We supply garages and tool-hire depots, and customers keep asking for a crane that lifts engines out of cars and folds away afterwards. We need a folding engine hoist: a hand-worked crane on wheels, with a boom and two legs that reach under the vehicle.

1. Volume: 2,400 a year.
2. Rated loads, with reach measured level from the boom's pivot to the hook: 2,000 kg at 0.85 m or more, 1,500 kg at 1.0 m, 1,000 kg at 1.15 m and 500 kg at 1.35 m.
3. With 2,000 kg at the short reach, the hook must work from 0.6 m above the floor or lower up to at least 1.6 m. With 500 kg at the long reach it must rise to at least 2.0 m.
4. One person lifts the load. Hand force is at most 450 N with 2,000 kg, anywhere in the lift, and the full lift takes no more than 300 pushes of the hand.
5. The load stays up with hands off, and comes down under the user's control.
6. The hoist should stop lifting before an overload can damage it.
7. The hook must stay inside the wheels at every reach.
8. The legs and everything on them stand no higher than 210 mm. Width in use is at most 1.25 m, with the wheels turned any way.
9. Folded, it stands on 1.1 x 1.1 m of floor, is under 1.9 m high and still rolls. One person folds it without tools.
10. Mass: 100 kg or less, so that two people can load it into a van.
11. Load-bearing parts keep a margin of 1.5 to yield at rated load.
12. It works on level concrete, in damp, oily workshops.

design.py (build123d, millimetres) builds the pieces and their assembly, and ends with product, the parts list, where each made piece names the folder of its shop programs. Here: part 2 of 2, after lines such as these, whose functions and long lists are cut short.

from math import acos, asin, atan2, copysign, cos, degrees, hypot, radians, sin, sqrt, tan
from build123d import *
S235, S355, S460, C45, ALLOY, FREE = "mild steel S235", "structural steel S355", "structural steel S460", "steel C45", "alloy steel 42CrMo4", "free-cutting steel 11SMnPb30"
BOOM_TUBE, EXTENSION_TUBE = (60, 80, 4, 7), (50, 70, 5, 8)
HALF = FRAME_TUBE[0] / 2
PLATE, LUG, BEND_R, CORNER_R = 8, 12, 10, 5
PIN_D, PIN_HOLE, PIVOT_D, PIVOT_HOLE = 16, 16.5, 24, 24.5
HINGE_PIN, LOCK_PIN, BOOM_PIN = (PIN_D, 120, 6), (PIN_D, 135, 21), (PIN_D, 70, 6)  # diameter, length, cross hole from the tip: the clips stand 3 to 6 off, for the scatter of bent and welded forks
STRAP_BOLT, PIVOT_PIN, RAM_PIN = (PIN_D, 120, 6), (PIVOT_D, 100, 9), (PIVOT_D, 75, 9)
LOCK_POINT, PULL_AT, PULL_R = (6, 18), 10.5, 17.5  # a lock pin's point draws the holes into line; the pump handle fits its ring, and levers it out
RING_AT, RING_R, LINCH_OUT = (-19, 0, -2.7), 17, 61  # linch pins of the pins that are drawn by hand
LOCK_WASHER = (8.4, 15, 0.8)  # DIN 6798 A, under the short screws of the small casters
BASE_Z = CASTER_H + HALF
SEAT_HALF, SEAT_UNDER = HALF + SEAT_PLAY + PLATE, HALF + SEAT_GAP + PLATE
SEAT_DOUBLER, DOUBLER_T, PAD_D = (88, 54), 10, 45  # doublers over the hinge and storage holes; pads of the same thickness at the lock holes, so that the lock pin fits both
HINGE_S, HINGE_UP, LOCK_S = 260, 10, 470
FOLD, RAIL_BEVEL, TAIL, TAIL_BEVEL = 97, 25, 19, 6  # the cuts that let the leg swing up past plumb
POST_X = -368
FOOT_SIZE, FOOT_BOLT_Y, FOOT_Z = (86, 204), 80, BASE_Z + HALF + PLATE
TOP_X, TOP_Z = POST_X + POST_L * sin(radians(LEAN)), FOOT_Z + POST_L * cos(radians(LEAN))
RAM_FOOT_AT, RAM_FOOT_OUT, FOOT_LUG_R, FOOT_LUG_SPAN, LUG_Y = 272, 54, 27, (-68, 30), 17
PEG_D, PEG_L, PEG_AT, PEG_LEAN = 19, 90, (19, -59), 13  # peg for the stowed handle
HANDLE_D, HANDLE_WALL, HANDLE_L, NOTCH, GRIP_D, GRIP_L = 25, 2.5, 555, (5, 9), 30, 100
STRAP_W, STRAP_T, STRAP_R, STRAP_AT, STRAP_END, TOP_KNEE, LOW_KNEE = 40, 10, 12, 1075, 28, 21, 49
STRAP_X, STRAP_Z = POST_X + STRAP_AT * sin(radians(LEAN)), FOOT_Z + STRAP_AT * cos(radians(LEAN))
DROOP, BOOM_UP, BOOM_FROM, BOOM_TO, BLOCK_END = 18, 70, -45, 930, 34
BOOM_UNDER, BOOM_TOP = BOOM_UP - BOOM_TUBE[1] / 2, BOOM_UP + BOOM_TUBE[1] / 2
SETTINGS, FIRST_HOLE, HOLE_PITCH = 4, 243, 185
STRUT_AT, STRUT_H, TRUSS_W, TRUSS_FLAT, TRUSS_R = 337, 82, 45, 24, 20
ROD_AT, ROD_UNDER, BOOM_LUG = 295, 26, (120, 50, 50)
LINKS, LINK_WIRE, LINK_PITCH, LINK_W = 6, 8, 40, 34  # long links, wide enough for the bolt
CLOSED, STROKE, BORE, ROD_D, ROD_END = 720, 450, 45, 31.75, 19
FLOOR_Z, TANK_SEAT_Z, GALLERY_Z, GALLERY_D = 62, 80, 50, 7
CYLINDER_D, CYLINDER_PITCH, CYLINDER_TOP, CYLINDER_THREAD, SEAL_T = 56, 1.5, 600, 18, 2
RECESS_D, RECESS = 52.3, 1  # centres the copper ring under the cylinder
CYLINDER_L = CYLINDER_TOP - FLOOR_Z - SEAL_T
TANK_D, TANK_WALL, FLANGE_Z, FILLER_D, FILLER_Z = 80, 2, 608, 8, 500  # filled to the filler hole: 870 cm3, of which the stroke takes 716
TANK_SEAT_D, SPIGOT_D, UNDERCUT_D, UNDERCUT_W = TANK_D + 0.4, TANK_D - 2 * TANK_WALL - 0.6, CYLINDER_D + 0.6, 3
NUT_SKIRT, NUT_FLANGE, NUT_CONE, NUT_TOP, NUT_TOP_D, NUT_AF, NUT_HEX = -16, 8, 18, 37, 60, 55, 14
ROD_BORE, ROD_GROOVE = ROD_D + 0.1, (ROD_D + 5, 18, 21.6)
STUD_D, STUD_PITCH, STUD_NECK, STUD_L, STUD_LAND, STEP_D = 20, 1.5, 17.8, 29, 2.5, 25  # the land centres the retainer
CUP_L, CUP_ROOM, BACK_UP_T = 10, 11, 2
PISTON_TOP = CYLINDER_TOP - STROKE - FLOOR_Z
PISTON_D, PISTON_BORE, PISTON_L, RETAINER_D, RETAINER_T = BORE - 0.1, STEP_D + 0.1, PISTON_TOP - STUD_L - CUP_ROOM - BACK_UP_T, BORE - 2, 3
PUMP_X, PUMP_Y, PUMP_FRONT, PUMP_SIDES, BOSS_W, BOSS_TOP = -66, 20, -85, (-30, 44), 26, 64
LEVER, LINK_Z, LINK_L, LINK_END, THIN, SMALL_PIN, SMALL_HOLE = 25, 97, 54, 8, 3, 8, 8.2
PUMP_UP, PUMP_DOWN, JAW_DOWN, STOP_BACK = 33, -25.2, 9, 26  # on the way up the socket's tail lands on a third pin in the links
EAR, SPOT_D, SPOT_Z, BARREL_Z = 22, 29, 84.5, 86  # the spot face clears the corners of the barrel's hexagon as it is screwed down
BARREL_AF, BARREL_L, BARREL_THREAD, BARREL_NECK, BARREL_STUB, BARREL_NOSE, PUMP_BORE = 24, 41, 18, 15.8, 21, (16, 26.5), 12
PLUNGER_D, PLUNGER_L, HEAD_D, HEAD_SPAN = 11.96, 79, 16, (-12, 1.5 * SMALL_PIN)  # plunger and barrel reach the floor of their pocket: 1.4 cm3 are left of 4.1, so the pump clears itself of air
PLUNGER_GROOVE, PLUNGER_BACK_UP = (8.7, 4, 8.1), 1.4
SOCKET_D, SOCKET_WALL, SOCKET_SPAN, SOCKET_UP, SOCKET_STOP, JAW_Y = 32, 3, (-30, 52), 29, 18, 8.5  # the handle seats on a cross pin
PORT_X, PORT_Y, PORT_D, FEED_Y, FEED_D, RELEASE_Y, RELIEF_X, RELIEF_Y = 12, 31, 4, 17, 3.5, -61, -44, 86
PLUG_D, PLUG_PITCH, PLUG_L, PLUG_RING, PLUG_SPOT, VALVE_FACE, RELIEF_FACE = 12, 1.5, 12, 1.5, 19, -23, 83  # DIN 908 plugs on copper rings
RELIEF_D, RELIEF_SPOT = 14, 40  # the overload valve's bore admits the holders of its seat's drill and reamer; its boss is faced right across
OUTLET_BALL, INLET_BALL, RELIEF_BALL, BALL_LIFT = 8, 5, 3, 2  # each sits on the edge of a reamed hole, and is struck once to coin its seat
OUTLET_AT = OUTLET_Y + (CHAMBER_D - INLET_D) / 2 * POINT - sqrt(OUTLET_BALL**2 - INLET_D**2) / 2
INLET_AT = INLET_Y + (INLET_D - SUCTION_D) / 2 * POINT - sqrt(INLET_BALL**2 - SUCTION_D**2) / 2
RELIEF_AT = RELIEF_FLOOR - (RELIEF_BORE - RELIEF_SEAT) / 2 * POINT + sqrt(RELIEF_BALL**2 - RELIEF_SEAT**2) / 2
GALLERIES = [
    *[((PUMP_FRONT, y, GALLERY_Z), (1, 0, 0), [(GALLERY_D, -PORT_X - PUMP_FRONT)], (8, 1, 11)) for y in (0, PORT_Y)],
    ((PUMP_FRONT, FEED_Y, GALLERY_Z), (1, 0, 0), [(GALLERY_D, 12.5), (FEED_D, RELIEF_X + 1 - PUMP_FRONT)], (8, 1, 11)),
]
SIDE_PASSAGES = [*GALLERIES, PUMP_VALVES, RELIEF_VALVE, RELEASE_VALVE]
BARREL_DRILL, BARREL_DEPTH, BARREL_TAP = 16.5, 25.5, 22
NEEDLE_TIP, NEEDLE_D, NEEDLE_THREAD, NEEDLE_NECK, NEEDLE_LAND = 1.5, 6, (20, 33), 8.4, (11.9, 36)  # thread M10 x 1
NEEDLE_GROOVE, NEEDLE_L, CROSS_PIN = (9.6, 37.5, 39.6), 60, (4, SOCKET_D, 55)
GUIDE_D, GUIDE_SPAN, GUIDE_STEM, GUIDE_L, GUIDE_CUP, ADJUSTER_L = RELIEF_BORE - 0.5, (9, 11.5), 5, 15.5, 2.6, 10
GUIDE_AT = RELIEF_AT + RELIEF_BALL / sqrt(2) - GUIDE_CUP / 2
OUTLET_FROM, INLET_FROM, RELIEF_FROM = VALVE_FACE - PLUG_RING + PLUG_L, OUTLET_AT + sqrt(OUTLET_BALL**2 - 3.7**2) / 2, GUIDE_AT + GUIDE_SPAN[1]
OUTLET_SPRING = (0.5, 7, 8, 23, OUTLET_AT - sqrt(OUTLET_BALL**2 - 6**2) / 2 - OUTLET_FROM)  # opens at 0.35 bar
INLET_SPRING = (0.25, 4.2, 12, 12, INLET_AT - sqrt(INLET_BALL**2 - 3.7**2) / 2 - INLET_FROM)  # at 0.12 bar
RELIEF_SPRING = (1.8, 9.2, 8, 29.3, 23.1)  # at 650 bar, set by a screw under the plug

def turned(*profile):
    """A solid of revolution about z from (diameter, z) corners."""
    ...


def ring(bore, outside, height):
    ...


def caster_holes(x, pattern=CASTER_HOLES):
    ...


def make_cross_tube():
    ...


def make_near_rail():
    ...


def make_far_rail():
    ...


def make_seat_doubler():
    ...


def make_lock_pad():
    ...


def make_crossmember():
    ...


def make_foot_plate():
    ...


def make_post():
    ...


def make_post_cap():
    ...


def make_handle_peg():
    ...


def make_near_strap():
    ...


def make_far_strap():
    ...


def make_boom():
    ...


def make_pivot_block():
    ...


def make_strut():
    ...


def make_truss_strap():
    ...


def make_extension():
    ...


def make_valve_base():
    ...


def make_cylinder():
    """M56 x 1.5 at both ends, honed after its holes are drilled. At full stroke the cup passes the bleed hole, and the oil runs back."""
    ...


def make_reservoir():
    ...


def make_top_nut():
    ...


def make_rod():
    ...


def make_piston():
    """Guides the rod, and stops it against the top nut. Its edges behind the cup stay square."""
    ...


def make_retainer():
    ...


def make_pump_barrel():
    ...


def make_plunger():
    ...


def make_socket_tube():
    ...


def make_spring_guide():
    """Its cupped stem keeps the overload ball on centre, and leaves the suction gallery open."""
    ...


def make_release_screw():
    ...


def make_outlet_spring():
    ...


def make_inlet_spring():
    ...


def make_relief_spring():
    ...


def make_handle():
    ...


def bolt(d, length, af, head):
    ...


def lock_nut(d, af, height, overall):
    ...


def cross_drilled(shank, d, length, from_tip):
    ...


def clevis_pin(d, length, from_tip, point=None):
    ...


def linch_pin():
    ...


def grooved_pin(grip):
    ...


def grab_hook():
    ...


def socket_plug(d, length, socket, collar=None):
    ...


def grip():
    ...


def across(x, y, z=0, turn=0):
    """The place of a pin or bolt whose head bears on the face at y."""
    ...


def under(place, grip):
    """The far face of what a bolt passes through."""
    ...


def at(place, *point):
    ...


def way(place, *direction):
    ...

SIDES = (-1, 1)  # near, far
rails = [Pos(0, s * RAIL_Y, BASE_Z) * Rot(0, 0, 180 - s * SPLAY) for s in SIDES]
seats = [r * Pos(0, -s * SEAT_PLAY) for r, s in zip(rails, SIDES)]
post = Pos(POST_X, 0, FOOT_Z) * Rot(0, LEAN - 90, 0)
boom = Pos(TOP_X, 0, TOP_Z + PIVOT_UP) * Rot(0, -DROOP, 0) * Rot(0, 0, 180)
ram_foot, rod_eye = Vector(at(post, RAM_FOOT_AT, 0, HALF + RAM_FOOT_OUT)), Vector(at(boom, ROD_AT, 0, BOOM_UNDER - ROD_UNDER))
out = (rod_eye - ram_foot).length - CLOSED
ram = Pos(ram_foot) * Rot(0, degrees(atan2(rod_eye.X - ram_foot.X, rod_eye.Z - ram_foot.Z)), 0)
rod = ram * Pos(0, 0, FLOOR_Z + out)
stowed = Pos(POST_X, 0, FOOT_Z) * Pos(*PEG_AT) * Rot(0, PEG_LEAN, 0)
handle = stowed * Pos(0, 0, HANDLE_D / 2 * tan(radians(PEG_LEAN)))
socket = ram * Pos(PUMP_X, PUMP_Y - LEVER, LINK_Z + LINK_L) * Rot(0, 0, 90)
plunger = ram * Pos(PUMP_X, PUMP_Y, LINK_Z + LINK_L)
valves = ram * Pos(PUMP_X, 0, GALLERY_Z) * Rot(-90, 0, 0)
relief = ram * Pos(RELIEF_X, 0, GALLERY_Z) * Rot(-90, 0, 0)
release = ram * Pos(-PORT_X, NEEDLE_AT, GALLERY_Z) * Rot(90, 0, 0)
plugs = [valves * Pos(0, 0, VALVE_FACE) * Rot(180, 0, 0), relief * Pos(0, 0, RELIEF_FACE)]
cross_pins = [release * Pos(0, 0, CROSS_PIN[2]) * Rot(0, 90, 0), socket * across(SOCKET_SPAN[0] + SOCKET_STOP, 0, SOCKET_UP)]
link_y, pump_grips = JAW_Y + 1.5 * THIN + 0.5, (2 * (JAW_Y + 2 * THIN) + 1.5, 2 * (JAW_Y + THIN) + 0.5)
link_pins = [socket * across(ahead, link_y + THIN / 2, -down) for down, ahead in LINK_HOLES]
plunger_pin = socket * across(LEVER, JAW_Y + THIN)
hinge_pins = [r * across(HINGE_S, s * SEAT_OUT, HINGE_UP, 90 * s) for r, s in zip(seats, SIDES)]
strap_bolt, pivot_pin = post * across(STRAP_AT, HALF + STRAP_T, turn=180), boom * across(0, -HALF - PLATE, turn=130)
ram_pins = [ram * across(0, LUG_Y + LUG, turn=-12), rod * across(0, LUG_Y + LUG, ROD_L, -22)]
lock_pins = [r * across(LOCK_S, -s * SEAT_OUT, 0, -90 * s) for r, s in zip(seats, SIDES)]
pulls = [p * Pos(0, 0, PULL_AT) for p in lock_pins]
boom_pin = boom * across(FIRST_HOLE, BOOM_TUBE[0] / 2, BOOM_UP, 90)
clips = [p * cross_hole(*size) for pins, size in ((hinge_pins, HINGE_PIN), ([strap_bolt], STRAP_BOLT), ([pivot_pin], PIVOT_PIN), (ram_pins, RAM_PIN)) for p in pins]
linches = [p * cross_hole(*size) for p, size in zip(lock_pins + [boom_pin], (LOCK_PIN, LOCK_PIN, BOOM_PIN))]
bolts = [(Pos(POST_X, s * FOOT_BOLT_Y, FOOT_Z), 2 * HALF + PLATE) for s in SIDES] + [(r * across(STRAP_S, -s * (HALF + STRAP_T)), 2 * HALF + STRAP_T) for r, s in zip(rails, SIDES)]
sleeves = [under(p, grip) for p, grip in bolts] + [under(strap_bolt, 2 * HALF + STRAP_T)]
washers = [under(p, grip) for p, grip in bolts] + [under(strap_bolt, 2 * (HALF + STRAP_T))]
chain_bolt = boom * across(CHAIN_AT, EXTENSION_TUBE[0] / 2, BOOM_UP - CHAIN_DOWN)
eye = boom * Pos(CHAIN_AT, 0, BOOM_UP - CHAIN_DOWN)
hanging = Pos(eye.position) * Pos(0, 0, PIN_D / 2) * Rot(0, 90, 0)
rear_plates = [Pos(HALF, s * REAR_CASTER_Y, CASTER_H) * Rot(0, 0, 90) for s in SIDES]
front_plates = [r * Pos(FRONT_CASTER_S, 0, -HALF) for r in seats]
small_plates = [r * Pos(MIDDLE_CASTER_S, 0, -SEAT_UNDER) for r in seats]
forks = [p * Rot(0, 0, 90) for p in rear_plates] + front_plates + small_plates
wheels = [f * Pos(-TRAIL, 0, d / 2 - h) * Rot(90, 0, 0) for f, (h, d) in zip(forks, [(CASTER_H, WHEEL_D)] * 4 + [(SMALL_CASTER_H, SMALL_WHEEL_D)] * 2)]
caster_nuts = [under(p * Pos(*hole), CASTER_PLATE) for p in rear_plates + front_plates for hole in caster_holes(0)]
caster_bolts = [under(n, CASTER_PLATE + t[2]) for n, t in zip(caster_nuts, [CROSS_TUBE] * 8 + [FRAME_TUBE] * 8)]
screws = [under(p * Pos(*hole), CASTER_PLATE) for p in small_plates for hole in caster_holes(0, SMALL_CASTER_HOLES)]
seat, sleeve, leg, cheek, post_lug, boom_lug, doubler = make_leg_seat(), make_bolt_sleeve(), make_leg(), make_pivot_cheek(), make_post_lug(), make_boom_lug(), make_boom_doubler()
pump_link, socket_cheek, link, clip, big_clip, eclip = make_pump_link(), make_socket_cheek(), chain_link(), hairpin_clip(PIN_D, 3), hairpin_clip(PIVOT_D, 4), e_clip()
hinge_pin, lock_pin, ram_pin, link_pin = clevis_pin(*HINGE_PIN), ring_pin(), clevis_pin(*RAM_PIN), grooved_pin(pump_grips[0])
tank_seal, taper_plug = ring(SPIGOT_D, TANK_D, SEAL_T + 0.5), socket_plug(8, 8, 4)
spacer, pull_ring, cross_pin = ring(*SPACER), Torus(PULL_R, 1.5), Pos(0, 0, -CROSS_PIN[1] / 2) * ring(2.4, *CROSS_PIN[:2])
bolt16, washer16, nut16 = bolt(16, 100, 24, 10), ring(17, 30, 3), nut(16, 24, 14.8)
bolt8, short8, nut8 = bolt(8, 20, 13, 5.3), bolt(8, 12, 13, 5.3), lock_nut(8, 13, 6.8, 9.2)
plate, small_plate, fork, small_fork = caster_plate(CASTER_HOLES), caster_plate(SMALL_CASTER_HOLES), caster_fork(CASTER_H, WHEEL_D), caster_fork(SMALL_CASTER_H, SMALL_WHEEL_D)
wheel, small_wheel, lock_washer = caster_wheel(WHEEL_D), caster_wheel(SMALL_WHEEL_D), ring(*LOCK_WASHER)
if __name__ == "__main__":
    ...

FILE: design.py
    linch, linch_ring, upright = linch_pin(), Torus(RING_R, 0.8, major_angle=350, align=None), Rot(90, 0, 0)
    seat_doubler, lock_pad = make_seat_doubler(), make_lock_pad()

    assembly = Compound(children=[
        Pos(HALF, 0, BASE_Z) * Rot(0, 0, 90) * make_cross_tube(),  # Cross tube-1
        rails[0] * make_near_rail(),  # Near rail-1
        rails[1] * make_far_rail(),  # Far rail-1
        *[r * seat for r in seats],  # Leg seat
        *[r * Pos(HINGE_S, s * (SEAT_HALF + DOUBLER_T / 2), HINGE_UP) * upright * seat_doubler for r in seats for s in SIDES],  # Seat doubler
        *[r * across(LOCK_S, s * SEAT_HALF) * lock_pad for r in seats for s in SIDES],  # Lock pad
        Pos(POST_X, 0, BASE_Z) * Rot(0, 0, 90) * make_crossmember(),  # Crossmember-1
        *[p * Rot(180, 0, 0) * sleeve for p in sleeves],  # Bolt sleeve
        *[r * Pos(HINGE_S, 0, 0) * leg for r in seats],  # Leg
        Pos(POST_X, 0, FOOT_Z - PLATE) * make_foot_plate(),  # Foot plate-1
        post * make_post(),  # Post-1
        Pos(TOP_X, 0, TOP_Z) * make_post_cap(),  # Post cap-1
        *[Pos(boom.position) * Pos(0, s * (HALF + PLATE / 2)) * upright * cheek for s in SIDES],  # Pivot cheek
        *[under(boom * across(0, s * HALF), 0) * spacer for s in SIDES],  # Pivot washer
        *[post * Pos(RAM_FOOT_AT, s * (LUG_Y + LUG / 2), HALF + RAM_FOOT_OUT) * upright * post_lug for s in SIDES],  # Post lug
        stowed * make_handle_peg(),  # Handle peg-1
        Plane((STRAP_X, -HALF - STRAP_T / 2, STRAP_Z), (0, 0, -1), (0, -1, 0)).location * make_near_strap(),  # Near strap-1
        Plane((STRAP_X, HALF + STRAP_T / 2, STRAP_Z), (0, 0, -1), (0, -1, 0)).location * make_far_strap(),  # Far strap-1
        boom * Pos(0, 0, BOOM_UP) * make_boom(),  # Boom-1
        boom * Rot(0, -90, 0) * make_pivot_block(),  # Pivot block-1
        boom * Pos(STRUT_AT, 0, BOOM_TOP) * Rot(0, -90, 0) * make_strut(),  # Strut-1
        boom * Pos(0, 0, BOOM_TOP) * make_truss_strap(),  # Truss strap-1
        *[boom * Pos(ROD_AT, s * (LUG_Y + LUG / 2), BOOM_UNDER - ROD_UNDER) * upright * boom_lug for s in SIDES],  # Boom lug
        *[boom * Pos(ROD_AT + s * BOOM_LUG[0] / 2, 0, BOOM_UNDER - PLATE) * Rot(0, 0, 90 - 90 * s) * doubler for s in SIDES],  # Boom doubler
        boom * Pos(0, 0, BOOM_UP) * make_extension(),  # Extension-1
        ram * make_valve_base(),  # Valve base-1
        ram * Pos(0, 0, FLOOR_Z) * ring(45.3, 52, SEAL_T),  # Cylinder washer-1
        ram * Pos(0, 0, FLOOR_Z + SEAL_T) * make_cylinder(),  # Cylinder-1
        *[ram * Pos(0, 0, z - 0.25) * tank_seal for z in (TANK_SEAT_Z, FLANGE_Z - SEAL_T)],  # Reservoir seal
        ram * Pos(0, 0, TANK_SEAT_Z + SEAL_T) * make_reservoir(),  # Reservoir-1
        ram * Pos(0, TANK_D / 2, FILLER_Z) * Rot(-90, 0, 0) * turned((0, -6), (7, -6), (9.6, -3.2), (FILLER_D + 0.4, -3), (FILLER_D + 0.4, 0), (13, 0), (12, 2), (0, 2)),  # Filler plug-1
        ram * Pos(0, 0, CYLINDER_TOP) * make_top_nut(),  # Top nut-1
        ram * Pos(0, 0, CYLINDER_TOP + sum(ROD_GROOVE[1:]) / 2) * Torus(17.25, 1.5),  # Rod seal-1
        rod * make_rod(),  # Rod-1
        rod * Pos(0, 0, PISTON_TOP - PISTON_L) * make_piston(),  # Piston-1

        rod * Pos(0, 0, STUD_L + CUP_ROOM) * ring(STEP_D + 0.04, BORE - 0.04, BACK_UP_T),  # Cup back-up-1
        rod * Pos(0, 0, STUD_L + CUP_ROOM - CUP_L) * turned((STEP_D - 0.6, 0), (30, 0), (33, 5), (37, 5), (40, 0), (BORE + 1.4, 0), (BORE, CUP_L), (STEP_D, CUP_L)),  # Cup seal-1
        rod * Pos(0, 0, STUD_L - RETAINER_T) * make_retainer(),  # Retainer-1
        under(rod, RETAINER_T - STUD_L) * lock_nut(STUD_D, 30, 18, 24),  # Piston nut-1
        ram * Pos(PUMP_X, PUMP_Y, SPOT_Z) * ring(18.2, 24, BARREL_Z - SPOT_Z),  # Barrel washer-1
        ram * Pos(PUMP_X, PUMP_Y, BARREL_Z) * make_pump_barrel(),  # Pump barrel-1
        plunger * make_plunger(),  # Plunger-1
        plunger * Pos(0, 0, (sum(PLUNGER_GROOVE[1:]) - PLUNGER_BACK_UP) / 2 - PLUNGER_L) * Torus(5.25, 1),  # Plunger seal-1
        plunger * Pos(0, 0, PLUNGER_GROOVE[2] - PLUNGER_BACK_UP - PLUNGER_L) * (ring(PLUNGER_GROOVE[0], PLUNGER_D, PLUNGER_BACK_UP) - Pos(5, 0, 0.7) * Rot(30, 0, 0) * Box(4, 4, 0.1)),  # Plunger back-up-1
        *[socket * Pos(0, s * link_y) * upright * Rot(0, 0, -90) * pump_link for s in SIDES],  # Pump link
        *[socket * Pos(0, s * (JAW_Y + THIN / 2)) * upright * socket_cheek for s in SIDES],  # Socket cheek
        socket * Pos(SOCKET_SPAN[0], 0, SOCKET_UP) * Rot(0, 90, 0) * make_socket_tube(),  # Socket tube-1
        *[p * link_pin for p in link_pins],  # Link pin
        plunger_pin * grooved_pin(pump_grips[1]),  # Plunger pin-1
        *[under(p, grip) * eclip for p, grip in zip(link_pins + [plunger_pin], [pump_grips[0]] * 3 + [pump_grips[1]])],  # E-clip
        valves * Pos(0, 0, INLET_AT) * Sphere(INLET_BALL / 2),  # Inlet ball-1
        valves * Pos(0, 0, INLET_FROM) * make_inlet_spring(),  # Inlet spring-1
        valves * Pos(0, 0, OUTLET_AT) * Sphere(OUTLET_BALL / 2),  # Outlet ball-1
        valves * Pos(0, 0, OUTLET_FROM) * make_outlet_spring(),  # Outlet spring-1

        relief * Pos(0, 0, RELIEF_AT) * Sphere(RELIEF_BALL / 2),  # Relief ball-1
        relief * Pos(0, 0, GUIDE_AT) * make_spring_guide(),  # Spring guide-1
        relief * Pos(0, 0, RELIEF_FROM) * make_relief_spring(),  # Relief spring-1
        relief * Pos(0, 0, RELIEF_FROM + RELIEF_SPRING[4] + ADJUSTER_L) * socket_plug(RELIEF_D, ADJUSTER_L, 6),  # Relief screw-1
        plugs[0] * Pos(0, 0, PLUG_RING) * socket_plug(PLUG_D, PLUG_L, 6, 17),  # Valve plug-1
        plugs[0] * ring(12.2, 16, PLUG_RING),  # Plug seal-1
        plugs[1] * Pos(0, 0, PLUG_RING) * socket_plug(RELIEF_D, PLUG_L, 6, 19),  # Relief plug-1
        plugs[1] * ring(14.2, 18, PLUG_RING),  # Relief plug seal-1
        *[ram * Pos(mouth) * Pos(1, 0) * Rot(0, -90, 0) * taper_plug for mouth, *_ in GALLERIES],  # Passage plug
        release * make_release_screw(),  # Release screw-1
        release * Pos(0, 0, sum(NEEDLE_GROOVE[1:]) / 2) * Torus(5.5, 0.75),  # Release seal-1
        *[p * cross_pin for p in cross_pins],  # Cross pin
        handle * make_handle(),  # Handle-1
        handle * Pos(0, 0, HANDLE_L) * grip(),  # Grip-1
        *[p * hinge_pin for p in hinge_pins],  # Hinge pin
        *[p * lock_pin for p in lock_pins],  # Lock pin
        *[p * Pos(PULL_R - 0.35, 0) * pull_ring for p in pulls],  # Pull ring
        strap_bolt * cross_drilled(bolt(*STRAP_BOLT[:2], 24, 10), *STRAP_BOLT),  # Strap bolt-1
        pivot_pin * clevis_pin(*PIVOT_PIN),  # Pivot pin-1
        *[p * ram_pin for p in ram_pins],  # Ram pin
        boom_pin * clevis_pin(*BOOM_PIN),  # Boom pin-1
        *[p * clip for p in clips[:3]],  # Hinge clip
        *[p * big_clip for p in clips[3:]],  # Pivot clip
        *[p * linch for p in linches],  # Linch pin
        *[p * Pos(RING_AT) * Pos(RING_R, 0) * Rot(0, 0, 185) * linch_ring for p in linches],  # Linch ring
        *[p * bolt16 for p, grip in bolts],  # Frame bolt
        *[p * washer16 for p in washers],  # Frame washer
        *[p * Pos(0, 0, 3) * nut16 for p in washers],  # Frame nut
        chain_bolt * bolt(16, 90, 24, 10),  # Chain bolt-1
        under(chain_bolt, EXTENSION_TUBE[0]) * washer16,  # Chain washer-1
        under(chain_bolt, EXTENSION_TUBE[0] + 3) * lock_nut(16, 24, 14.8, 19.6),  # Chain nut-1
        *[hanging * Pos((k + 0.5) * LINK_PITCH, 0) * Rot(90 * (k + 1), 0, 0) * link for k in range(LINKS)],  # Chain link
        hanging * Pos(LINKS * LINK_PITCH, 0) * Rot(-90, 0, 0) * grab_hook(),  # Hook-1
        *[p * plate for p in rear_plates + front_plates],  # Caster plate
        *[p * fork for p in forks[:4]],  # Caster fork
        *[p * wheel for p in wheels[:4]],  # Caster wheel
        *[p * small_plate for p in small_plates],  # Small caster plate
        *[p * small_fork for p in forks[4:]],  # Small caster fork
        *[p * small_wheel for p in wheels[4:]],  # Small caster wheel
        *[p * bolt8 for p in caster_bolts],  # Caster bolt
        *[p * nut8 for p in caster_nuts],  # Caster nut
        *[p * lock_washer for p in screws],  # Lock washer
        *[p * Pos(0, 0, LOCK_WASHER[2]) * short8 for p in screws],  # Caster screw
    ])

    RED, ZINC = "#d01818 paint", "zinc steel"
    copies = lambda name, *numbers: [f"{name}-{n}" for n in numbers]
    made = lambda material, finish, *names: {n: {"folder": n.lower().replace(" ", "_"), "material": material, "finish": finish} for n in names}
    bought = lambda name, finish=ZINC, material=S235, **more: {"bought": name, "finish": finish, "material": material, **more}
    seal = lambda name: bought(name, "black rubber", "rubber NBR")
    thread = lambda male, d, pitch, z0, z1, x=0, y=0: {"male": male, "d": d, "pitch": pitch, "from": [x, y, z0], "to": [x, y, z1]}
    put = lambda names, place, direction, travel: {"put": [names] if isinstance(names, str) else names, "from": way(place, *direction), "travel": travel}
    weld = lambda a, *others: [[a, b, "weld"] for b in others]
    hinge = lambda name, on, moves, place, **more: {"name": name, "type": "hinge", "on": on, "moves": moves, "at": at(place, 0, 0, 0), "axis": way(place, 0, 0, 1), **more}
    slide = lambda name, on, moves, place, **more: {**hinge(name, on, moves, place, **more), "type": "slide"}
    X, Y, Z, BACK_X, BACK_Y, BACK_Z, world = (1, 0, 0), (0, 1, 0), (0, 0, 1), (-1, 0, 0), (0, -1, 0), (0, 0, -1), Pos(0, 0, 0)
    clip_names = copies("Hinge clip", 1, 2, 3) + copies("Pivot clip", 1, 2, 3)
    clipped = lambda n: put(clip_names[n - 1], clips[n - 1], BACK_X, 50)
    pinned = lambda name, place, n: [put(name, place, Z, 130), clipped(n)]
    locked = lambda names, place, n: [put(names, place, Z, 140), put([f"Linch pin-{n}", f"Linch ring-{n}"], linches[n - 1], BACK_X, 40)]
    drawn = lambda n, pin: {f"ring {n}": 90, f"linch {n}": LINCH_OUT, f"draw {n}": pin[1] + 5}
    bolted = lambda name, n: [put(name, washers[n - 1], BACK_Z, 115), put(f"Frame washer-{n}", washers[n - 1], Z, 35), put(f"Frame nut-{n}", washers[n - 1], Z, 35)]
    caster = lambda n: copies("Caster plate", n) + copies("Caster fork", n) + copies("Caster wheel", n) if n < 5 else [f"Small caster {part}-{n - 4}" for part in ("plate", "fork", "wheel")]
    tube_mouths = [(0, -1, 0), (0, 1, 0), *[way(r, *X) for r in rails]]
    from_below = lambda name, place, y, drop: {"put": [name], "path": [[0, 0, -drop], way(place, 0, -copysign(20, y), 0), [0, 0, -100]]}
    reach, arm = (boom.position - ram_foot).length, (rod_eye - boom.position).length
    swing = lambda length: degrees(acos((reach**2 + arm**2 - length**2) / (2 * reach * arm)))
    lifted = lambda stroke: {"stroke": stroke, "hang.turn": swing(CLOSED + out) - swing(CLOSED + out + stroke)}
    CHAIN, RING_PIN = "long-link alloy chain 8 x 40 with grade 10 eye grab hook, made up and proof-tested for 2 t", "hitch pin 16 x 135 with taper point and pull ring, class 10.9"
    CASTER, SMALL_CASTER = "swivel castor 89, iron wheel, 750 kg", "swivel castor 76, iron wheel, 750 kg"
    links = [*copies("Chain link", *range(1, LINKS + 1)), "Hook-1"]
    hand_pins = ["Lock pin-1", "Lock pin-2", "Boom pin-1"]
    lowest, highest = lifted(-out)["hang.turn"], lifted(STROKE - out)["hang.turn"]
    in_pump, in_cylinder, in_tank = at(ram, PUMP_X, PUMP_Y, 65), at(ram, 17, 0, FLOOR_Z + 5), at(ram, 0, PORT_Y + 2, TANK_SEAT_Z + 10)

    product = {
        "name": "Folding engine hoist, 2 t",
        "yearly": 2400,
        "pieces": {
            **made(S460, RED, "Leg", "Post"),
            **made(S355, RED, "Cross tube", "Near rail", "Far rail", "Leg seat", "Seat doubler", "Lock pad", "Crossmember", "Foot plate", "Post cap", "Pivot cheek", "Post lug",
                   "Bolt sleeve", "Near strap", "Far strap", "Boom", "Pivot block", "Strut", "Truss strap", "Boom lug", "Boom doubler", "Pump link", "Socket cheek", "Socket tube", "Handle", "Handle peg"),  # the bent plates are S355MC
            **made(S235, RED, "Reservoir"),
            **made(S355, "#303038 paint", "Extension"),
            **made("ductile iron", RED, "Valve base"),
            **made("cast iron", "cast iron", "Piston"),
            **made(ALLOY, "steel", "Cylinder"),
            **made(C45, "blackened steel", "Plunger"),
            **made(S355, "steel", "Retainer"),
            **made(ALLOY, "chrome", "Rod"),
            **made(C45, RED, "Pump barrel", "Release screw"),
            **made(FREE, RED, "Top nut"),
            **made(FREE, "steel", "Spring guide"),
            **made("spring steel", "steel", "Inlet spring", "Outlet spring", "Relief spring"),
            "Cylinder washer": bought("copper sealing ring DIN 7603 45 x 52 x 2", "copper", "copper"),
            "Barrel washer": bought("copper sealing ring DIN 7603 18 x 24 x 1.5", "copper", "copper"),
            "Reservoir seal": seal("NBR flat sealing ring 75.4 x 80 x 2.5"),
            "Plug seal": bought("copper sealing ring DIN 7603 12 x 16 x 1.5", "copper", "copper"),
            "Relief plug seal": bought("copper sealing ring DIN 7603 14 x 18 x 1.5", "copper", "copper"),
            "Cup seal": bought("polyurethane U-cup seal 45 x 25 x 10, 93 Shore A", "#2860b0 plastic", "TPU"),
            "Cup back-up": bought("back-up ring 45 x 25 x 2", "white plastic", "acetal (POM)"),
            "Plunger back-up": bought("split back-up ring 12 x 8.7 x 1.4", "white plastic", "acetal (POM)", flexible=True),
            "Filler plug": seal("rubber filler plug 8"),
            "Grip": bought("rubber handle grip 25 x 100", "black rubber", "rubber"),
            "Rod seal": {"bought": "ORING 31.5x3", "material": "rubber NBR"},
            "Plunger seal": {"bought": "ORING 8.5x2", "material": "TPU"},  # polyurethane, 93 Shore A
            "Release seal": {"bought": "ORING 9.5x1.5", "material": "rubber NBR"},
            "Inlet ball": {"bought": "BALL 5"}, "Outlet ball": {"bought": "BALL 8"}, "Relief ball": {"bought": "BALL 3"},
            "Piston nut": {"bought": "ISO10511 M20x1.5"}, "Cross pin": bought("spring pin ISO 8752 4 x 32", "blackened steel", "spring steel"), "E-clip": {"bought": "DIN6799 6"},
            "Passage plug": bought("taper plug DIN 906 M8 x 1, with sealant", RED, threads=[thread(True, 8, 1, 0, -8)]),
            "Valve plug": bought("screw plug DIN 908 M12 x 1.5", RED, threads=[thread(True, PLUG_D, PLUG_PITCH, 0, -PLUG_L)]),  # plugs and pump pins are painted over on the tested ram
            "Relief plug": bought("screw plug DIN 908 M14 x 1.5", RED, threads=[thread(True, RELIEF_D, PLUG_PITCH, 0, -PLUG_L)]),
            "Relief screw": bought("set screw DIN 913 M14 x 1.5 x 10, with locking patch", "blackened steel", ALLOY, threads=[thread(True, RELIEF_D, PLUG_PITCH, 0, -ADJUSTER_L)]),
            "Link pin": bought("grooved clevis pin 8 x 33", RED, ALLOY), "Plunger pin": bought("grooved clevis pin 8 x 26", RED, ALLOY),
            **{name: bought(f"clevis pin ISO 2341 B {d} x {length}, class 10.9", material=ALLOY)
               for name, (d, length, _) in (("Hinge pin", HINGE_PIN), ("Boom pin", BOOM_PIN), ("Pivot pin", PIVOT_PIN), ("Ram pin", RAM_PIN))},
            "Lock pin": bought(RING_PIN, material=ALLOY), "Pull ring": bought(RING_PIN), "Pivot washer": bought("washer ISO 8738 24"),
            **{name: bought(f"hairpin clip for {d} mm pins", material="spring steel", flexible=True) for name, d in (("Hinge clip", PIN_D), ("Pivot clip", PIVOT_D))},
            "Strap bolt": bought("hexagon bolt ISO 4014 M16 x 120 with split pin hole, class 8.8", material=ALLOY, threads=[thread(True, 16, 2, -82, -120)]),  # its nut takes the straps' outward pull
            "Linch pin": bought("linch pin with spring ring, 4 mm"), "Linch ring": bought("linch pin with spring ring, 4 mm", material="spring steel", flexible=True),
            "Frame bolt": {"bought": "ISO4017 M16x100"}, "Frame washer": {"bought": "ISO7089 M16"}, "Frame nut": {"bought": "ISO4032 M16"},
            "Chain bolt": bought("hexagon bolt ISO 4014 M16 x 90, class 10.9", material=ALLOY, threads=[thread(True, 16, 2, -52, -90)]),  # both walls bear on its plain shank
            "Chain washer": {"bought": "ISO7089 M16"}, "Chain nut": {"bought": "ISO7040 M16"},  # snug only: it is a pivot
            "Caster bolt": {"bought": "ISO4017 M8x20"}, "Caster nut": {"bought": "ISO7040 M8"}, "Caster screw": {"bought": "ISO4017 M8x12"},  # the screws go in with thread-locking compound
            "Lock washer": bought("serrated lock washer DIN 6798 A 8.4", material="spring steel"),
            "Chain link": bought(CHAIN, material=ALLOY), "Hook": bought(CHAIN, material=ALLOY),
            "Caster plate": bought(CASTER), "Caster fork": bought(CASTER), "Caster wheel": bought(CASTER, "#202024 paint", "cast iron"),
            "Small caster plate": bought(SMALL_CASTER), "Small caster fork": bought(SMALL_CASTER), "Small caster wheel": bought(SMALL_CASTER, "#202024 paint", "cast iron"),
        },
        "bodies": {
            "frame": [],
            "boom": ["Boom-1", "Pivot block-1", "Strut-1", "Truss strap-1", *copies("Boom lug", 1, 2), *copies("Boom doubler", 1, 2), "Ram pin-2", "Pivot clip-3"],
            "extension": ["Extension-1", "Chain bolt-1", "Chain washer-1", "Chain nut-1"],
            "chain": links,
            "ram": ["Valve base-1", "Cylinder washer-1", "Cylinder-1", *copies("Reservoir seal", 1, 2), "Reservoir-1", "Filler plug-1", "Top nut-1", "Rod seal-1", "Barrel washer-1",
                    "Pump barrel-1", "Inlet spring-1", "Outlet spring-1", "Relief spring-1", "Valve plug-1", "Plug seal-1", "Relief plug-1", "Relief plug seal-1",
                    "Relief screw-1", *copies("Passage plug", 1, 2, 3)],
            "rod": ["Rod-1", "Piston-1", "Cup back-up-1", "Cup seal-1", "Retainer-1", "Piston nut-1"],
            "link": [*copies("Pump link", 1, 2), *copies("Link pin", 1, 2, 3), *copies("E-clip", 1, 2, 3)],
            "socket": ["Socket tube-1", *copies("Socket cheek", 1, 2), "Cross pin-2", "Plunger pin-1", "E-clip-4"],
            "plunger": ["Plunger-1", "Plunger seal-1", "Plunger back-up-1"],
            "release": ["Release screw-1", "Release seal-1", "Cross pin-1"],
            "inlet ball": ["Inlet ball-1"], "outlet ball": ["Outlet ball-1"], "relief ball": ["Relief ball-1", "Spring guide-1"],
            "handle": ["Handle-1", "Grip-1"],
            **{f"leg {n}": [f"Leg-{n}", f"Caster plate-{n + 2}", *[c for name in ("Caster bolt", "Caster nut") for c in copies(name, *range(4 * n + 5, 4 * n + 9))]] for n in (1, 2)},
            **{f"pin {n}": [name] for n, name in enumerate(hand_pins, 1)},
            **{f"pull {n}": [f"Pull ring-{n}"] for n in (1, 2)},
            **{f"{body} {n}": [f"{name}-{n}"] for n in (1, 2, 3) for body, name in (("linch", "Linch pin"), ("ring", "Linch ring"))},
            **{f"{part} {n}": [caster(n)[k]] for n in range(1, 7) for k, part in ((1, "fork"), (2, "wheel"))},
        },

        "joins": [  # all welds are MIG
            *weld("Cross tube-1", "Near rail-1", "Far rail-1"), *weld("Leg seat-1", "Near rail-1", "Crossmember-1", *copies("Seat doubler", 1, 2), *copies("Lock pad", 1, 2)),
            *weld("Leg seat-2", "Far rail-1", "Crossmember-1", *copies("Seat doubler", 3, 4), *copies("Lock pad", 3, 4)),
            *weld("Crossmember-1", *copies("Bolt sleeve", 1, 2)), *weld("Near rail-1", "Bolt sleeve-3"), *weld("Far rail-1", "Bolt sleeve-4"),
            *weld("Post-1", "Foot plate-1", "Post cap-1", "Bolt sleeve-5", *copies("Post lug", 1, 2), *copies("Pivot cheek", 1, 2)),
            *weld("Post cap-1", *copies("Pivot cheek", 1, 2)), *weld("Foot plate-1", "Handle peg-1"),
            *weld("Boom-1", "Pivot block-1", "Strut-1", "Truss strap-1", *copies("Boom lug", 1, 2)), *weld("Strut-1", "Truss strap-1"),
            *weld("Boom doubler-1", "Boom-1", "Pivot block-1", *copies("Boom lug", 1, 2)), *weld("Boom doubler-2", "Boom-1", *copies("Boom lug", 1, 2)),
            *weld("Socket tube-1", *copies("Socket cheek", 1, 2)),
            ["Cross pin-1", "Release screw-1", "press"], ["Cross pin-2", "Socket tube-1", "press"], ["Grip-1", "Handle-1", "press"], ["Cup seal-1", "Rod-1", "press"], ["Filler plug-1", "Reservoir-1", "snap"],
        ],
        "joints": [
            hinge("lift", "frame", "boom", boom * upright),
            hinge("ram swing", "frame", "ram", ram * upright),
            slide("stroke", "ram", "rod", rod, range=[-out, STROKE - out], holds_by=["Cup seal-1", "Cylinder-1"]),  # held by the oil that cup, outlet ball and release screw shut in
            hinge("link swing", "ram", "link", socket * Pos(0, 0, -LINK_L) * upright),
            hinge("pump", "link", "socket", socket * upright, range=[PUMP_DOWN, PUMP_UP], holds_by="hand"),
            slide("plunge", "ram", "plunger", plunger),
            {**hinge("release", "ram", "release", release, range=[0, 16 * 360], comes_out=True), "type": "screw", "pitch": 1},
            slide("inlet", "ram", "inlet ball", valves * Pos(0, 0, INLET_AT), range=[-BALL_LIFT, 0], holds_by="load"),
            slide("outlet", "ram", "outlet ball", valves * Pos(0, 0, OUTLET_AT), range=[-BALL_LIFT, 0], holds_by="load"),
            slide("overload", "ram", "relief ball", relief * Pos(0, 0, RELIEF_AT), range=[0, 1], holds_by="load"),  # the oil's flow, not a stop, ends each ball's lift
            slide("take handle", "frame", "handle", handle, range=[0, PEG_L + 10], comes_out=True),  # off its peg, for the socket or the release screw
            *[j for n, (on, pin, (_, length, _)) in enumerate(zip(("frame", "frame", "boom"), lock_pins + [boom_pin], (LOCK_PIN, LOCK_PIN, BOOM_PIN)), 1) for j in (
                slide(f"draw {n}", on, f"pin {n}", pin, range=[0, length + 5], comes_out=True, after={f"ring {n}": 90, f"linch {n}": LINCH_OUT}),
                slide(f"linch {n}", f"pin {n}", f"linch {n}", linches[n - 1] * Rot(0, -90, 0), range=[0, LINCH_OUT], comes_out=True, after={f"ring {n}": 90}, holds_by="hand"),  # kept in by its ring, which snaps over the pin's end
                hinge(f"ring {n}", f"linch {n}", f"ring {n}", linches[n - 1] * Pos(RING_AT) * Rot(-90, 0, 0), range=[0, 90], holds_by=[f"Linch ring-{n}", f"Linch pin-{n}"]))],  # the ring's offset ends spring it shut
            *[hinge(f"pull {n}", f"pin {n}", f"pull {n}", p * Rot(90, 0, 0), range=[0, 90], slack=True) for n, p in enumerate(pulls, 1)],
            slide("extend", "boom", "extension", boom * Rot(0, 90, 0), range=[0, (SETTINGS - 1) * HOLE_PITCH], comes_out=True, after=drawn(3, BOOM_PIN), holds_by=["Boom pin-1", "Extension-1"]),  # to the last hole; no stop beyond it
            {**hinge("hang", "extension", "chain", eye * upright, range={"tilt": [-20, 20], "lean": [-20, 20], "turn": [highest, lowest]}, slack=True), "type": "ball"},
            *[hinge(f"fold {n}", "frame", f"leg {n}", r * Pos(HINGE_S, 0, HINGE_UP) * upright, range=[0, FOLD], after=drawn(n, LOCK_PIN), holds_by=[f"Lock pin-{n}", f"Leg-{n}"])
              for n, r in enumerate(seats, 1)],  # folded, the leg is held by the same pin, put through the storage holes of seat and leg
            *[hinge(f"swivel {n}", {3: "leg 1", 4: "leg 2"}.get(n, "frame"), f"fork {n}", f) for n, f in enumerate(forks, 1)],
            *[hinge(f"wheel {n}", f"fork {n}", f"wheel {n}", w) for n, w in enumerate(wheels, 1)],
        ],

        "loops": [{"between": ["rod", "boom"], "at": list(rod_eye), "axis": [0, 1, 0]}, {"between": ["plunger", "socket"], "at": at(plunger, 0, 0, 0), "axis": way(plunger, *X)}],
        "stops": [
            {"joint": "stroke", "at": -out, "between": ["Rod-1", "Valve base-1"]}, {"joint": "stroke", "at": STROKE - out, "between": ["Piston-1", "Top nut-1"]},
            {"joint": "pump", "at": PUMP_DOWN, "between": ["Plunger-1", "Pump barrel-1"]}, {"joint": "pump", "at": PUMP_UP, "between": ["Socket cheek-1", "Link pin-3"]},
            *[{"joint": f"linch {n}", "at": 0, "between": [f"Linch pin-{n}", name]} for n, name in enumerate(hand_pins, 1)],
            {"joint": "release", "at": 0, "between": ["Release screw-1", "Valve base-1"]},
            {"joint": "fold 1", "at": FOLD, "between": ["Leg-1", "Near rail-1"]}, {"joint": "fold 2", "at": FOLD, "between": ["Leg-2", "Far rail-1"]},
        ],
        "springs": [
            {"copy": name, "from": [a, at(place, 0, 0, z)], "to": [b, at(place, 0, 0, z + sizes[4])]} for name, a, b, place, z, sizes in (
                ("Outlet spring-1", "ram", "outlet ball", valves, OUTLET_FROM, OUTLET_SPRING),
                ("Inlet spring-1", "outlet ball", "inlet ball", valves, INLET_FROM, INLET_SPRING),
                ("Relief spring-1", "relief ball", "ram", relief, RELIEF_FROM, RELIEF_SPRING))
        ],
        "order": [
            {"put": ["Cross tube-1"]}, put("Near rail-1", rails[0], X, 20), put("Far rail-1", rails[1], X, 20),
            put(copies("Leg seat", 1, 2), world, BACK_Z, 90), put("Crossmember-1", world, BACK_X, 200),
            *[put([f"Seat doubler-{n}", f"Lock pad-{n}"], r, (0, s, 0), 20) for n, (r, s) in enumerate([(r, s) for r in seats for s in SIDES], 1)],
            *[put(f"Bolt sleeve-{n}", p, Z, 75) for n, (p, grip) in enumerate(bolts, 1)],
            *[step for n, r in enumerate(rails, 1) for step in (put(f"Leg-{n}", r, X, 300), *pinned(f"Hinge pin-{n}", hinge_pins[n - 1], n), *locked([f"Lock pin-{n}", f"Pull ring-{n}"], lock_pins[n - 1], n))],
            *[put(caster(n), world, BACK_Z, 30) for n in range(1, 7)],
            *[{"put": copies("Caster bolt", *range(4 * n + 1, 4 * n + 5)), "path": [[0, 0, 21], [140 * c for c in mouth]]} for n, mouth in enumerate(tube_mouths)],
            *[from_below(f"Caster nut-{n}", p, y, 15 if n < 9 else 12.5) for n, (p, (x, y)) in enumerate(zip(caster_nuts, caster_holes(0) * 4), 1)],
            *[from_below(f"{name}-{n}", p, y, 13) for n, (p, (x, y)) in enumerate(zip(screws, caster_holes(0) * 2), 1) for name in ("Lock washer", "Caster screw")],
            {"group": "post", "steps": [{"put": ["Foot plate-1"]}, put("Post-1", world, Z, 20), put("Handle peg-1", stowed, Z, 20), put(copies("Post lug", 1, 2), post, Z, 20),
                                        put("Bolt sleeve-5", strap_bolt, Z, 75), put("Post cap-1", world, Z, 20), put("Pivot cheek-1", world, BACK_Y, 20), put("Pivot cheek-2", world, Y, 20)]},
            put("@post", world, Z, 30), *bolted("Frame bolt-1", 1), *bolted("Frame bolt-2", 2),
            put("Near strap-1", world, BACK_Y, 30), put("Far strap-1", world, Y, 30), *bolted("Strap bolt-1", 5), clipped(3), *bolted("Frame bolt-3", 3), *bolted("Frame bolt-4", 4),
            {"group": "ram", "steps": [
                {"put": ["Valve base-1"]}, put(copies("Passage plug", 1, 2, 3), ram, BACK_X, 15),
                *[put(name, valves, BACK_Z, 60) for name in ("Inlet ball-1", "Inlet spring-1", "Outlet ball-1", "Outlet spring-1")],
                *[put(name, relief, Z, 65) for name in ("Relief ball-1", "Spring guide-1", "Relief spring-1", "Relief screw-1")],
                *[put(name, p, Z, 30) for p, names in zip(plugs, (("Plug seal-1", "Valve plug-1"), ("Relief plug seal-1", "Relief plug-1"))) for name in names],
                {"group": "release", "steps": [{"put": ["Release screw-1"]}, put("Release seal-1", release, BACK_Z, 40), put("Cross pin-1", release, X, 25)]}, put("@release", release, Z, 55),
                put("Barrel washer-1", ram, Z, 10), put("Pump barrel-1", ram, Z, 30),
                put("Cylinder washer-1", ram, Z, 30), put("Cylinder-1", ram, Z, 30),
                {"group": "rod", "steps": [{"put": ["Rod-1"]}, *[put(name, rod, BACK_Z, 95) for name in ("Piston-1", "Cup back-up-1", "Cup seal-1", "Retainer-1", "Piston nut-1")]]}, put("@rod", ram, Z, STROKE),
                put("Reservoir seal-1", ram, Z, 800), put("Reservoir-1", ram, Z, 800),
                {"group": "gland", "steps": [{"put": ["Top nut-1"]}, put("Rod seal-1", ram, Z, 20), put("Reservoir seal-2", ram, BACK_Z, 30)]}, put("@gland", ram, Z, 300),
                {"group": "plunger", "steps": [{"put": ["Plunger-1"]}, put("Plunger back-up-1", ram, BACK_Z, 12), put("Plunger seal-1", ram, BACK_Z, 10)]}, put("@plunger", ram, Z, 70),
                {"group": "socket", "steps": [{"put": ["Socket tube-1"]}, put(copies("Socket cheek", 1, 2), ram, BACK_Z, 20), put("Cross pin-2", ram, BACK_X, 35)]}, put("@socket", ram, Z, 30),
                put("Plunger pin-1", plunger_pin, Z, 30), put(copies("Pump link", 1, 2), ram, BACK_Y, 40), put(copies("Link pin", 1, 2, 3), plunger_pin, Z, 40),
                put(copies("E-clip", 1, 2, 3, 4), under(plunger_pin, 0), BACK_X, 12), put("Filler plug-1", ram, Y, 10)]},
            put("@ram", ram, Z, 60), *pinned("Ram pin-1", ram_pins[0], 5),
            {"group": "boom", "steps": [{"put": ["Boom-1"]}, put("Pivot block-1", boom, BACK_Z, 20), put(copies("Boom doubler", 1, 2), boom, BACK_Z, 20),
                                        put(copies("Boom lug", 1, 2), boom, BACK_Z, 20), put("Strut-1", boom, Z, 20), put("Truss strap-1", boom, Z, 20)]},
            put("@boom", world, Z, 80), put(copies("Pivot washer", 1, 2), world, X, 65), *pinned("Pivot pin-1", pivot_pin, 4), *pinned("Ram pin-2", ram_pins[1], 6),
            put("Extension-1", boom, X, 800), *locked("Boom pin-1", boom_pin, 3),
            {"group": "chain", "steps": [{"put": links[:1]}, *[{"put": [name], "in_place": "threaded"} for name in links[1:]]]},  # chain and hook are bought ready linked
            put("@chain", world, BACK_Z, 50),
            put("Chain bolt-1", chain_bolt, Z, 95), put("Chain washer-1", chain_bolt, BACK_Z, 45), put("Chain nut-1", chain_bolt, BACK_Z, 45),
            {"group": "handle", "steps": [{"put": ["Handle-1"]}, put("Grip-1", handle, Z, 100)]}, put("@handle", handle, Z, 100),
        ],
        "show": [
            *[{"move": move, "seconds": 0.45} for k in range(1, 5) for move in ({"pump": PUMP_UP - 5}, {"pump": PUMP_DOWN + 3, **lifted(50 * k)})],
            {"move": {"release": 360, "pump": 0}, "seconds": 0.5}, {"move": lifted(-85), "seconds": 1.5}, {"move": {"release": 0}, "seconds": 0.4},
        ],
        "carries": [{"on": ["Hook-1"], "newtons": 19600}],
        "spec": {
            "size": [1835, 1049, 1523],
            "loads": [{"in": "Cylinder-1", "bar": 650}, {"in": "Pump barrel-1", "bar": 650}],
            "work": [{"drive": "stroke", "by": "fluid", "out": "lift", "travel": swing(CLOSED + STROKE) - swing(CLOSED)}],
            "flows": [
                {"of": "oil", "bar": 650, "in": in_cylinder, "out": at(ram, 0, -PORT_Y, TANK_SEAT_Z + 10), "open": {"release": 720}, "shut": {"release": 0}, "bore": 0.8},
                {"of": "oil", "bar": 650, "in": in_pump, "out": in_cylinder, "open": {"outlet": -BALL_LIFT}, "shut": {"outlet": 0}, "bore": 0.8},
                {"of": "oil", "bar": 1, "in": in_tank, "out": in_pump, "open": {"inlet": -BALL_LIFT}, "shut": {"inlet": 0}, "bore": 0.6},
                {"of": "oil", "bar": 650, "in": in_pump, "out": in_tank, "open": {"overload": 1}, "shut": {"overload": 0}, "bore": 0.6},
            ],
        },
    }
    bore = lambda p: {"male": False, "d": p[3][0], "pitch": p[3][1], "from": list(p[0]), "to": list(Vector(p[0]) + Vector(p[1]) * p[3][2])}
    for name, threads in {
        "Valve base": [thread(False, CYLINDER_D, CYLINDER_PITCH, FLOOR_Z + RECESS + UNDERCUT_W, TANK_SEAT_Z), thread(False, BARREL_THREAD, 1.5, SPOT_Z - BARREL_TAP, SPOT_Z, PUMP_X, PUMP_Y), *map(bore, SIDE_PASSAGES)],
        "Cylinder": [thread(True, CYLINDER_D, CYLINDER_PITCH, z, z + CYLINDER_THREAD) for z in (0, CYLINDER_L - CYLINDER_THREAD)],
        "Top nut": [thread(False, CYLINDER_D, CYLINDER_PITCH, NUT_SKIRT, -3)],
        "Pump barrel": [thread(True, BARREL_THREAD, 1.5, -BARREL_STUB, -3)],
        "Release screw": [thread(True, 10, 1, *NEEDLE_THREAD)],
    }.items():
        product["pieces"][name]["threads"] = threads
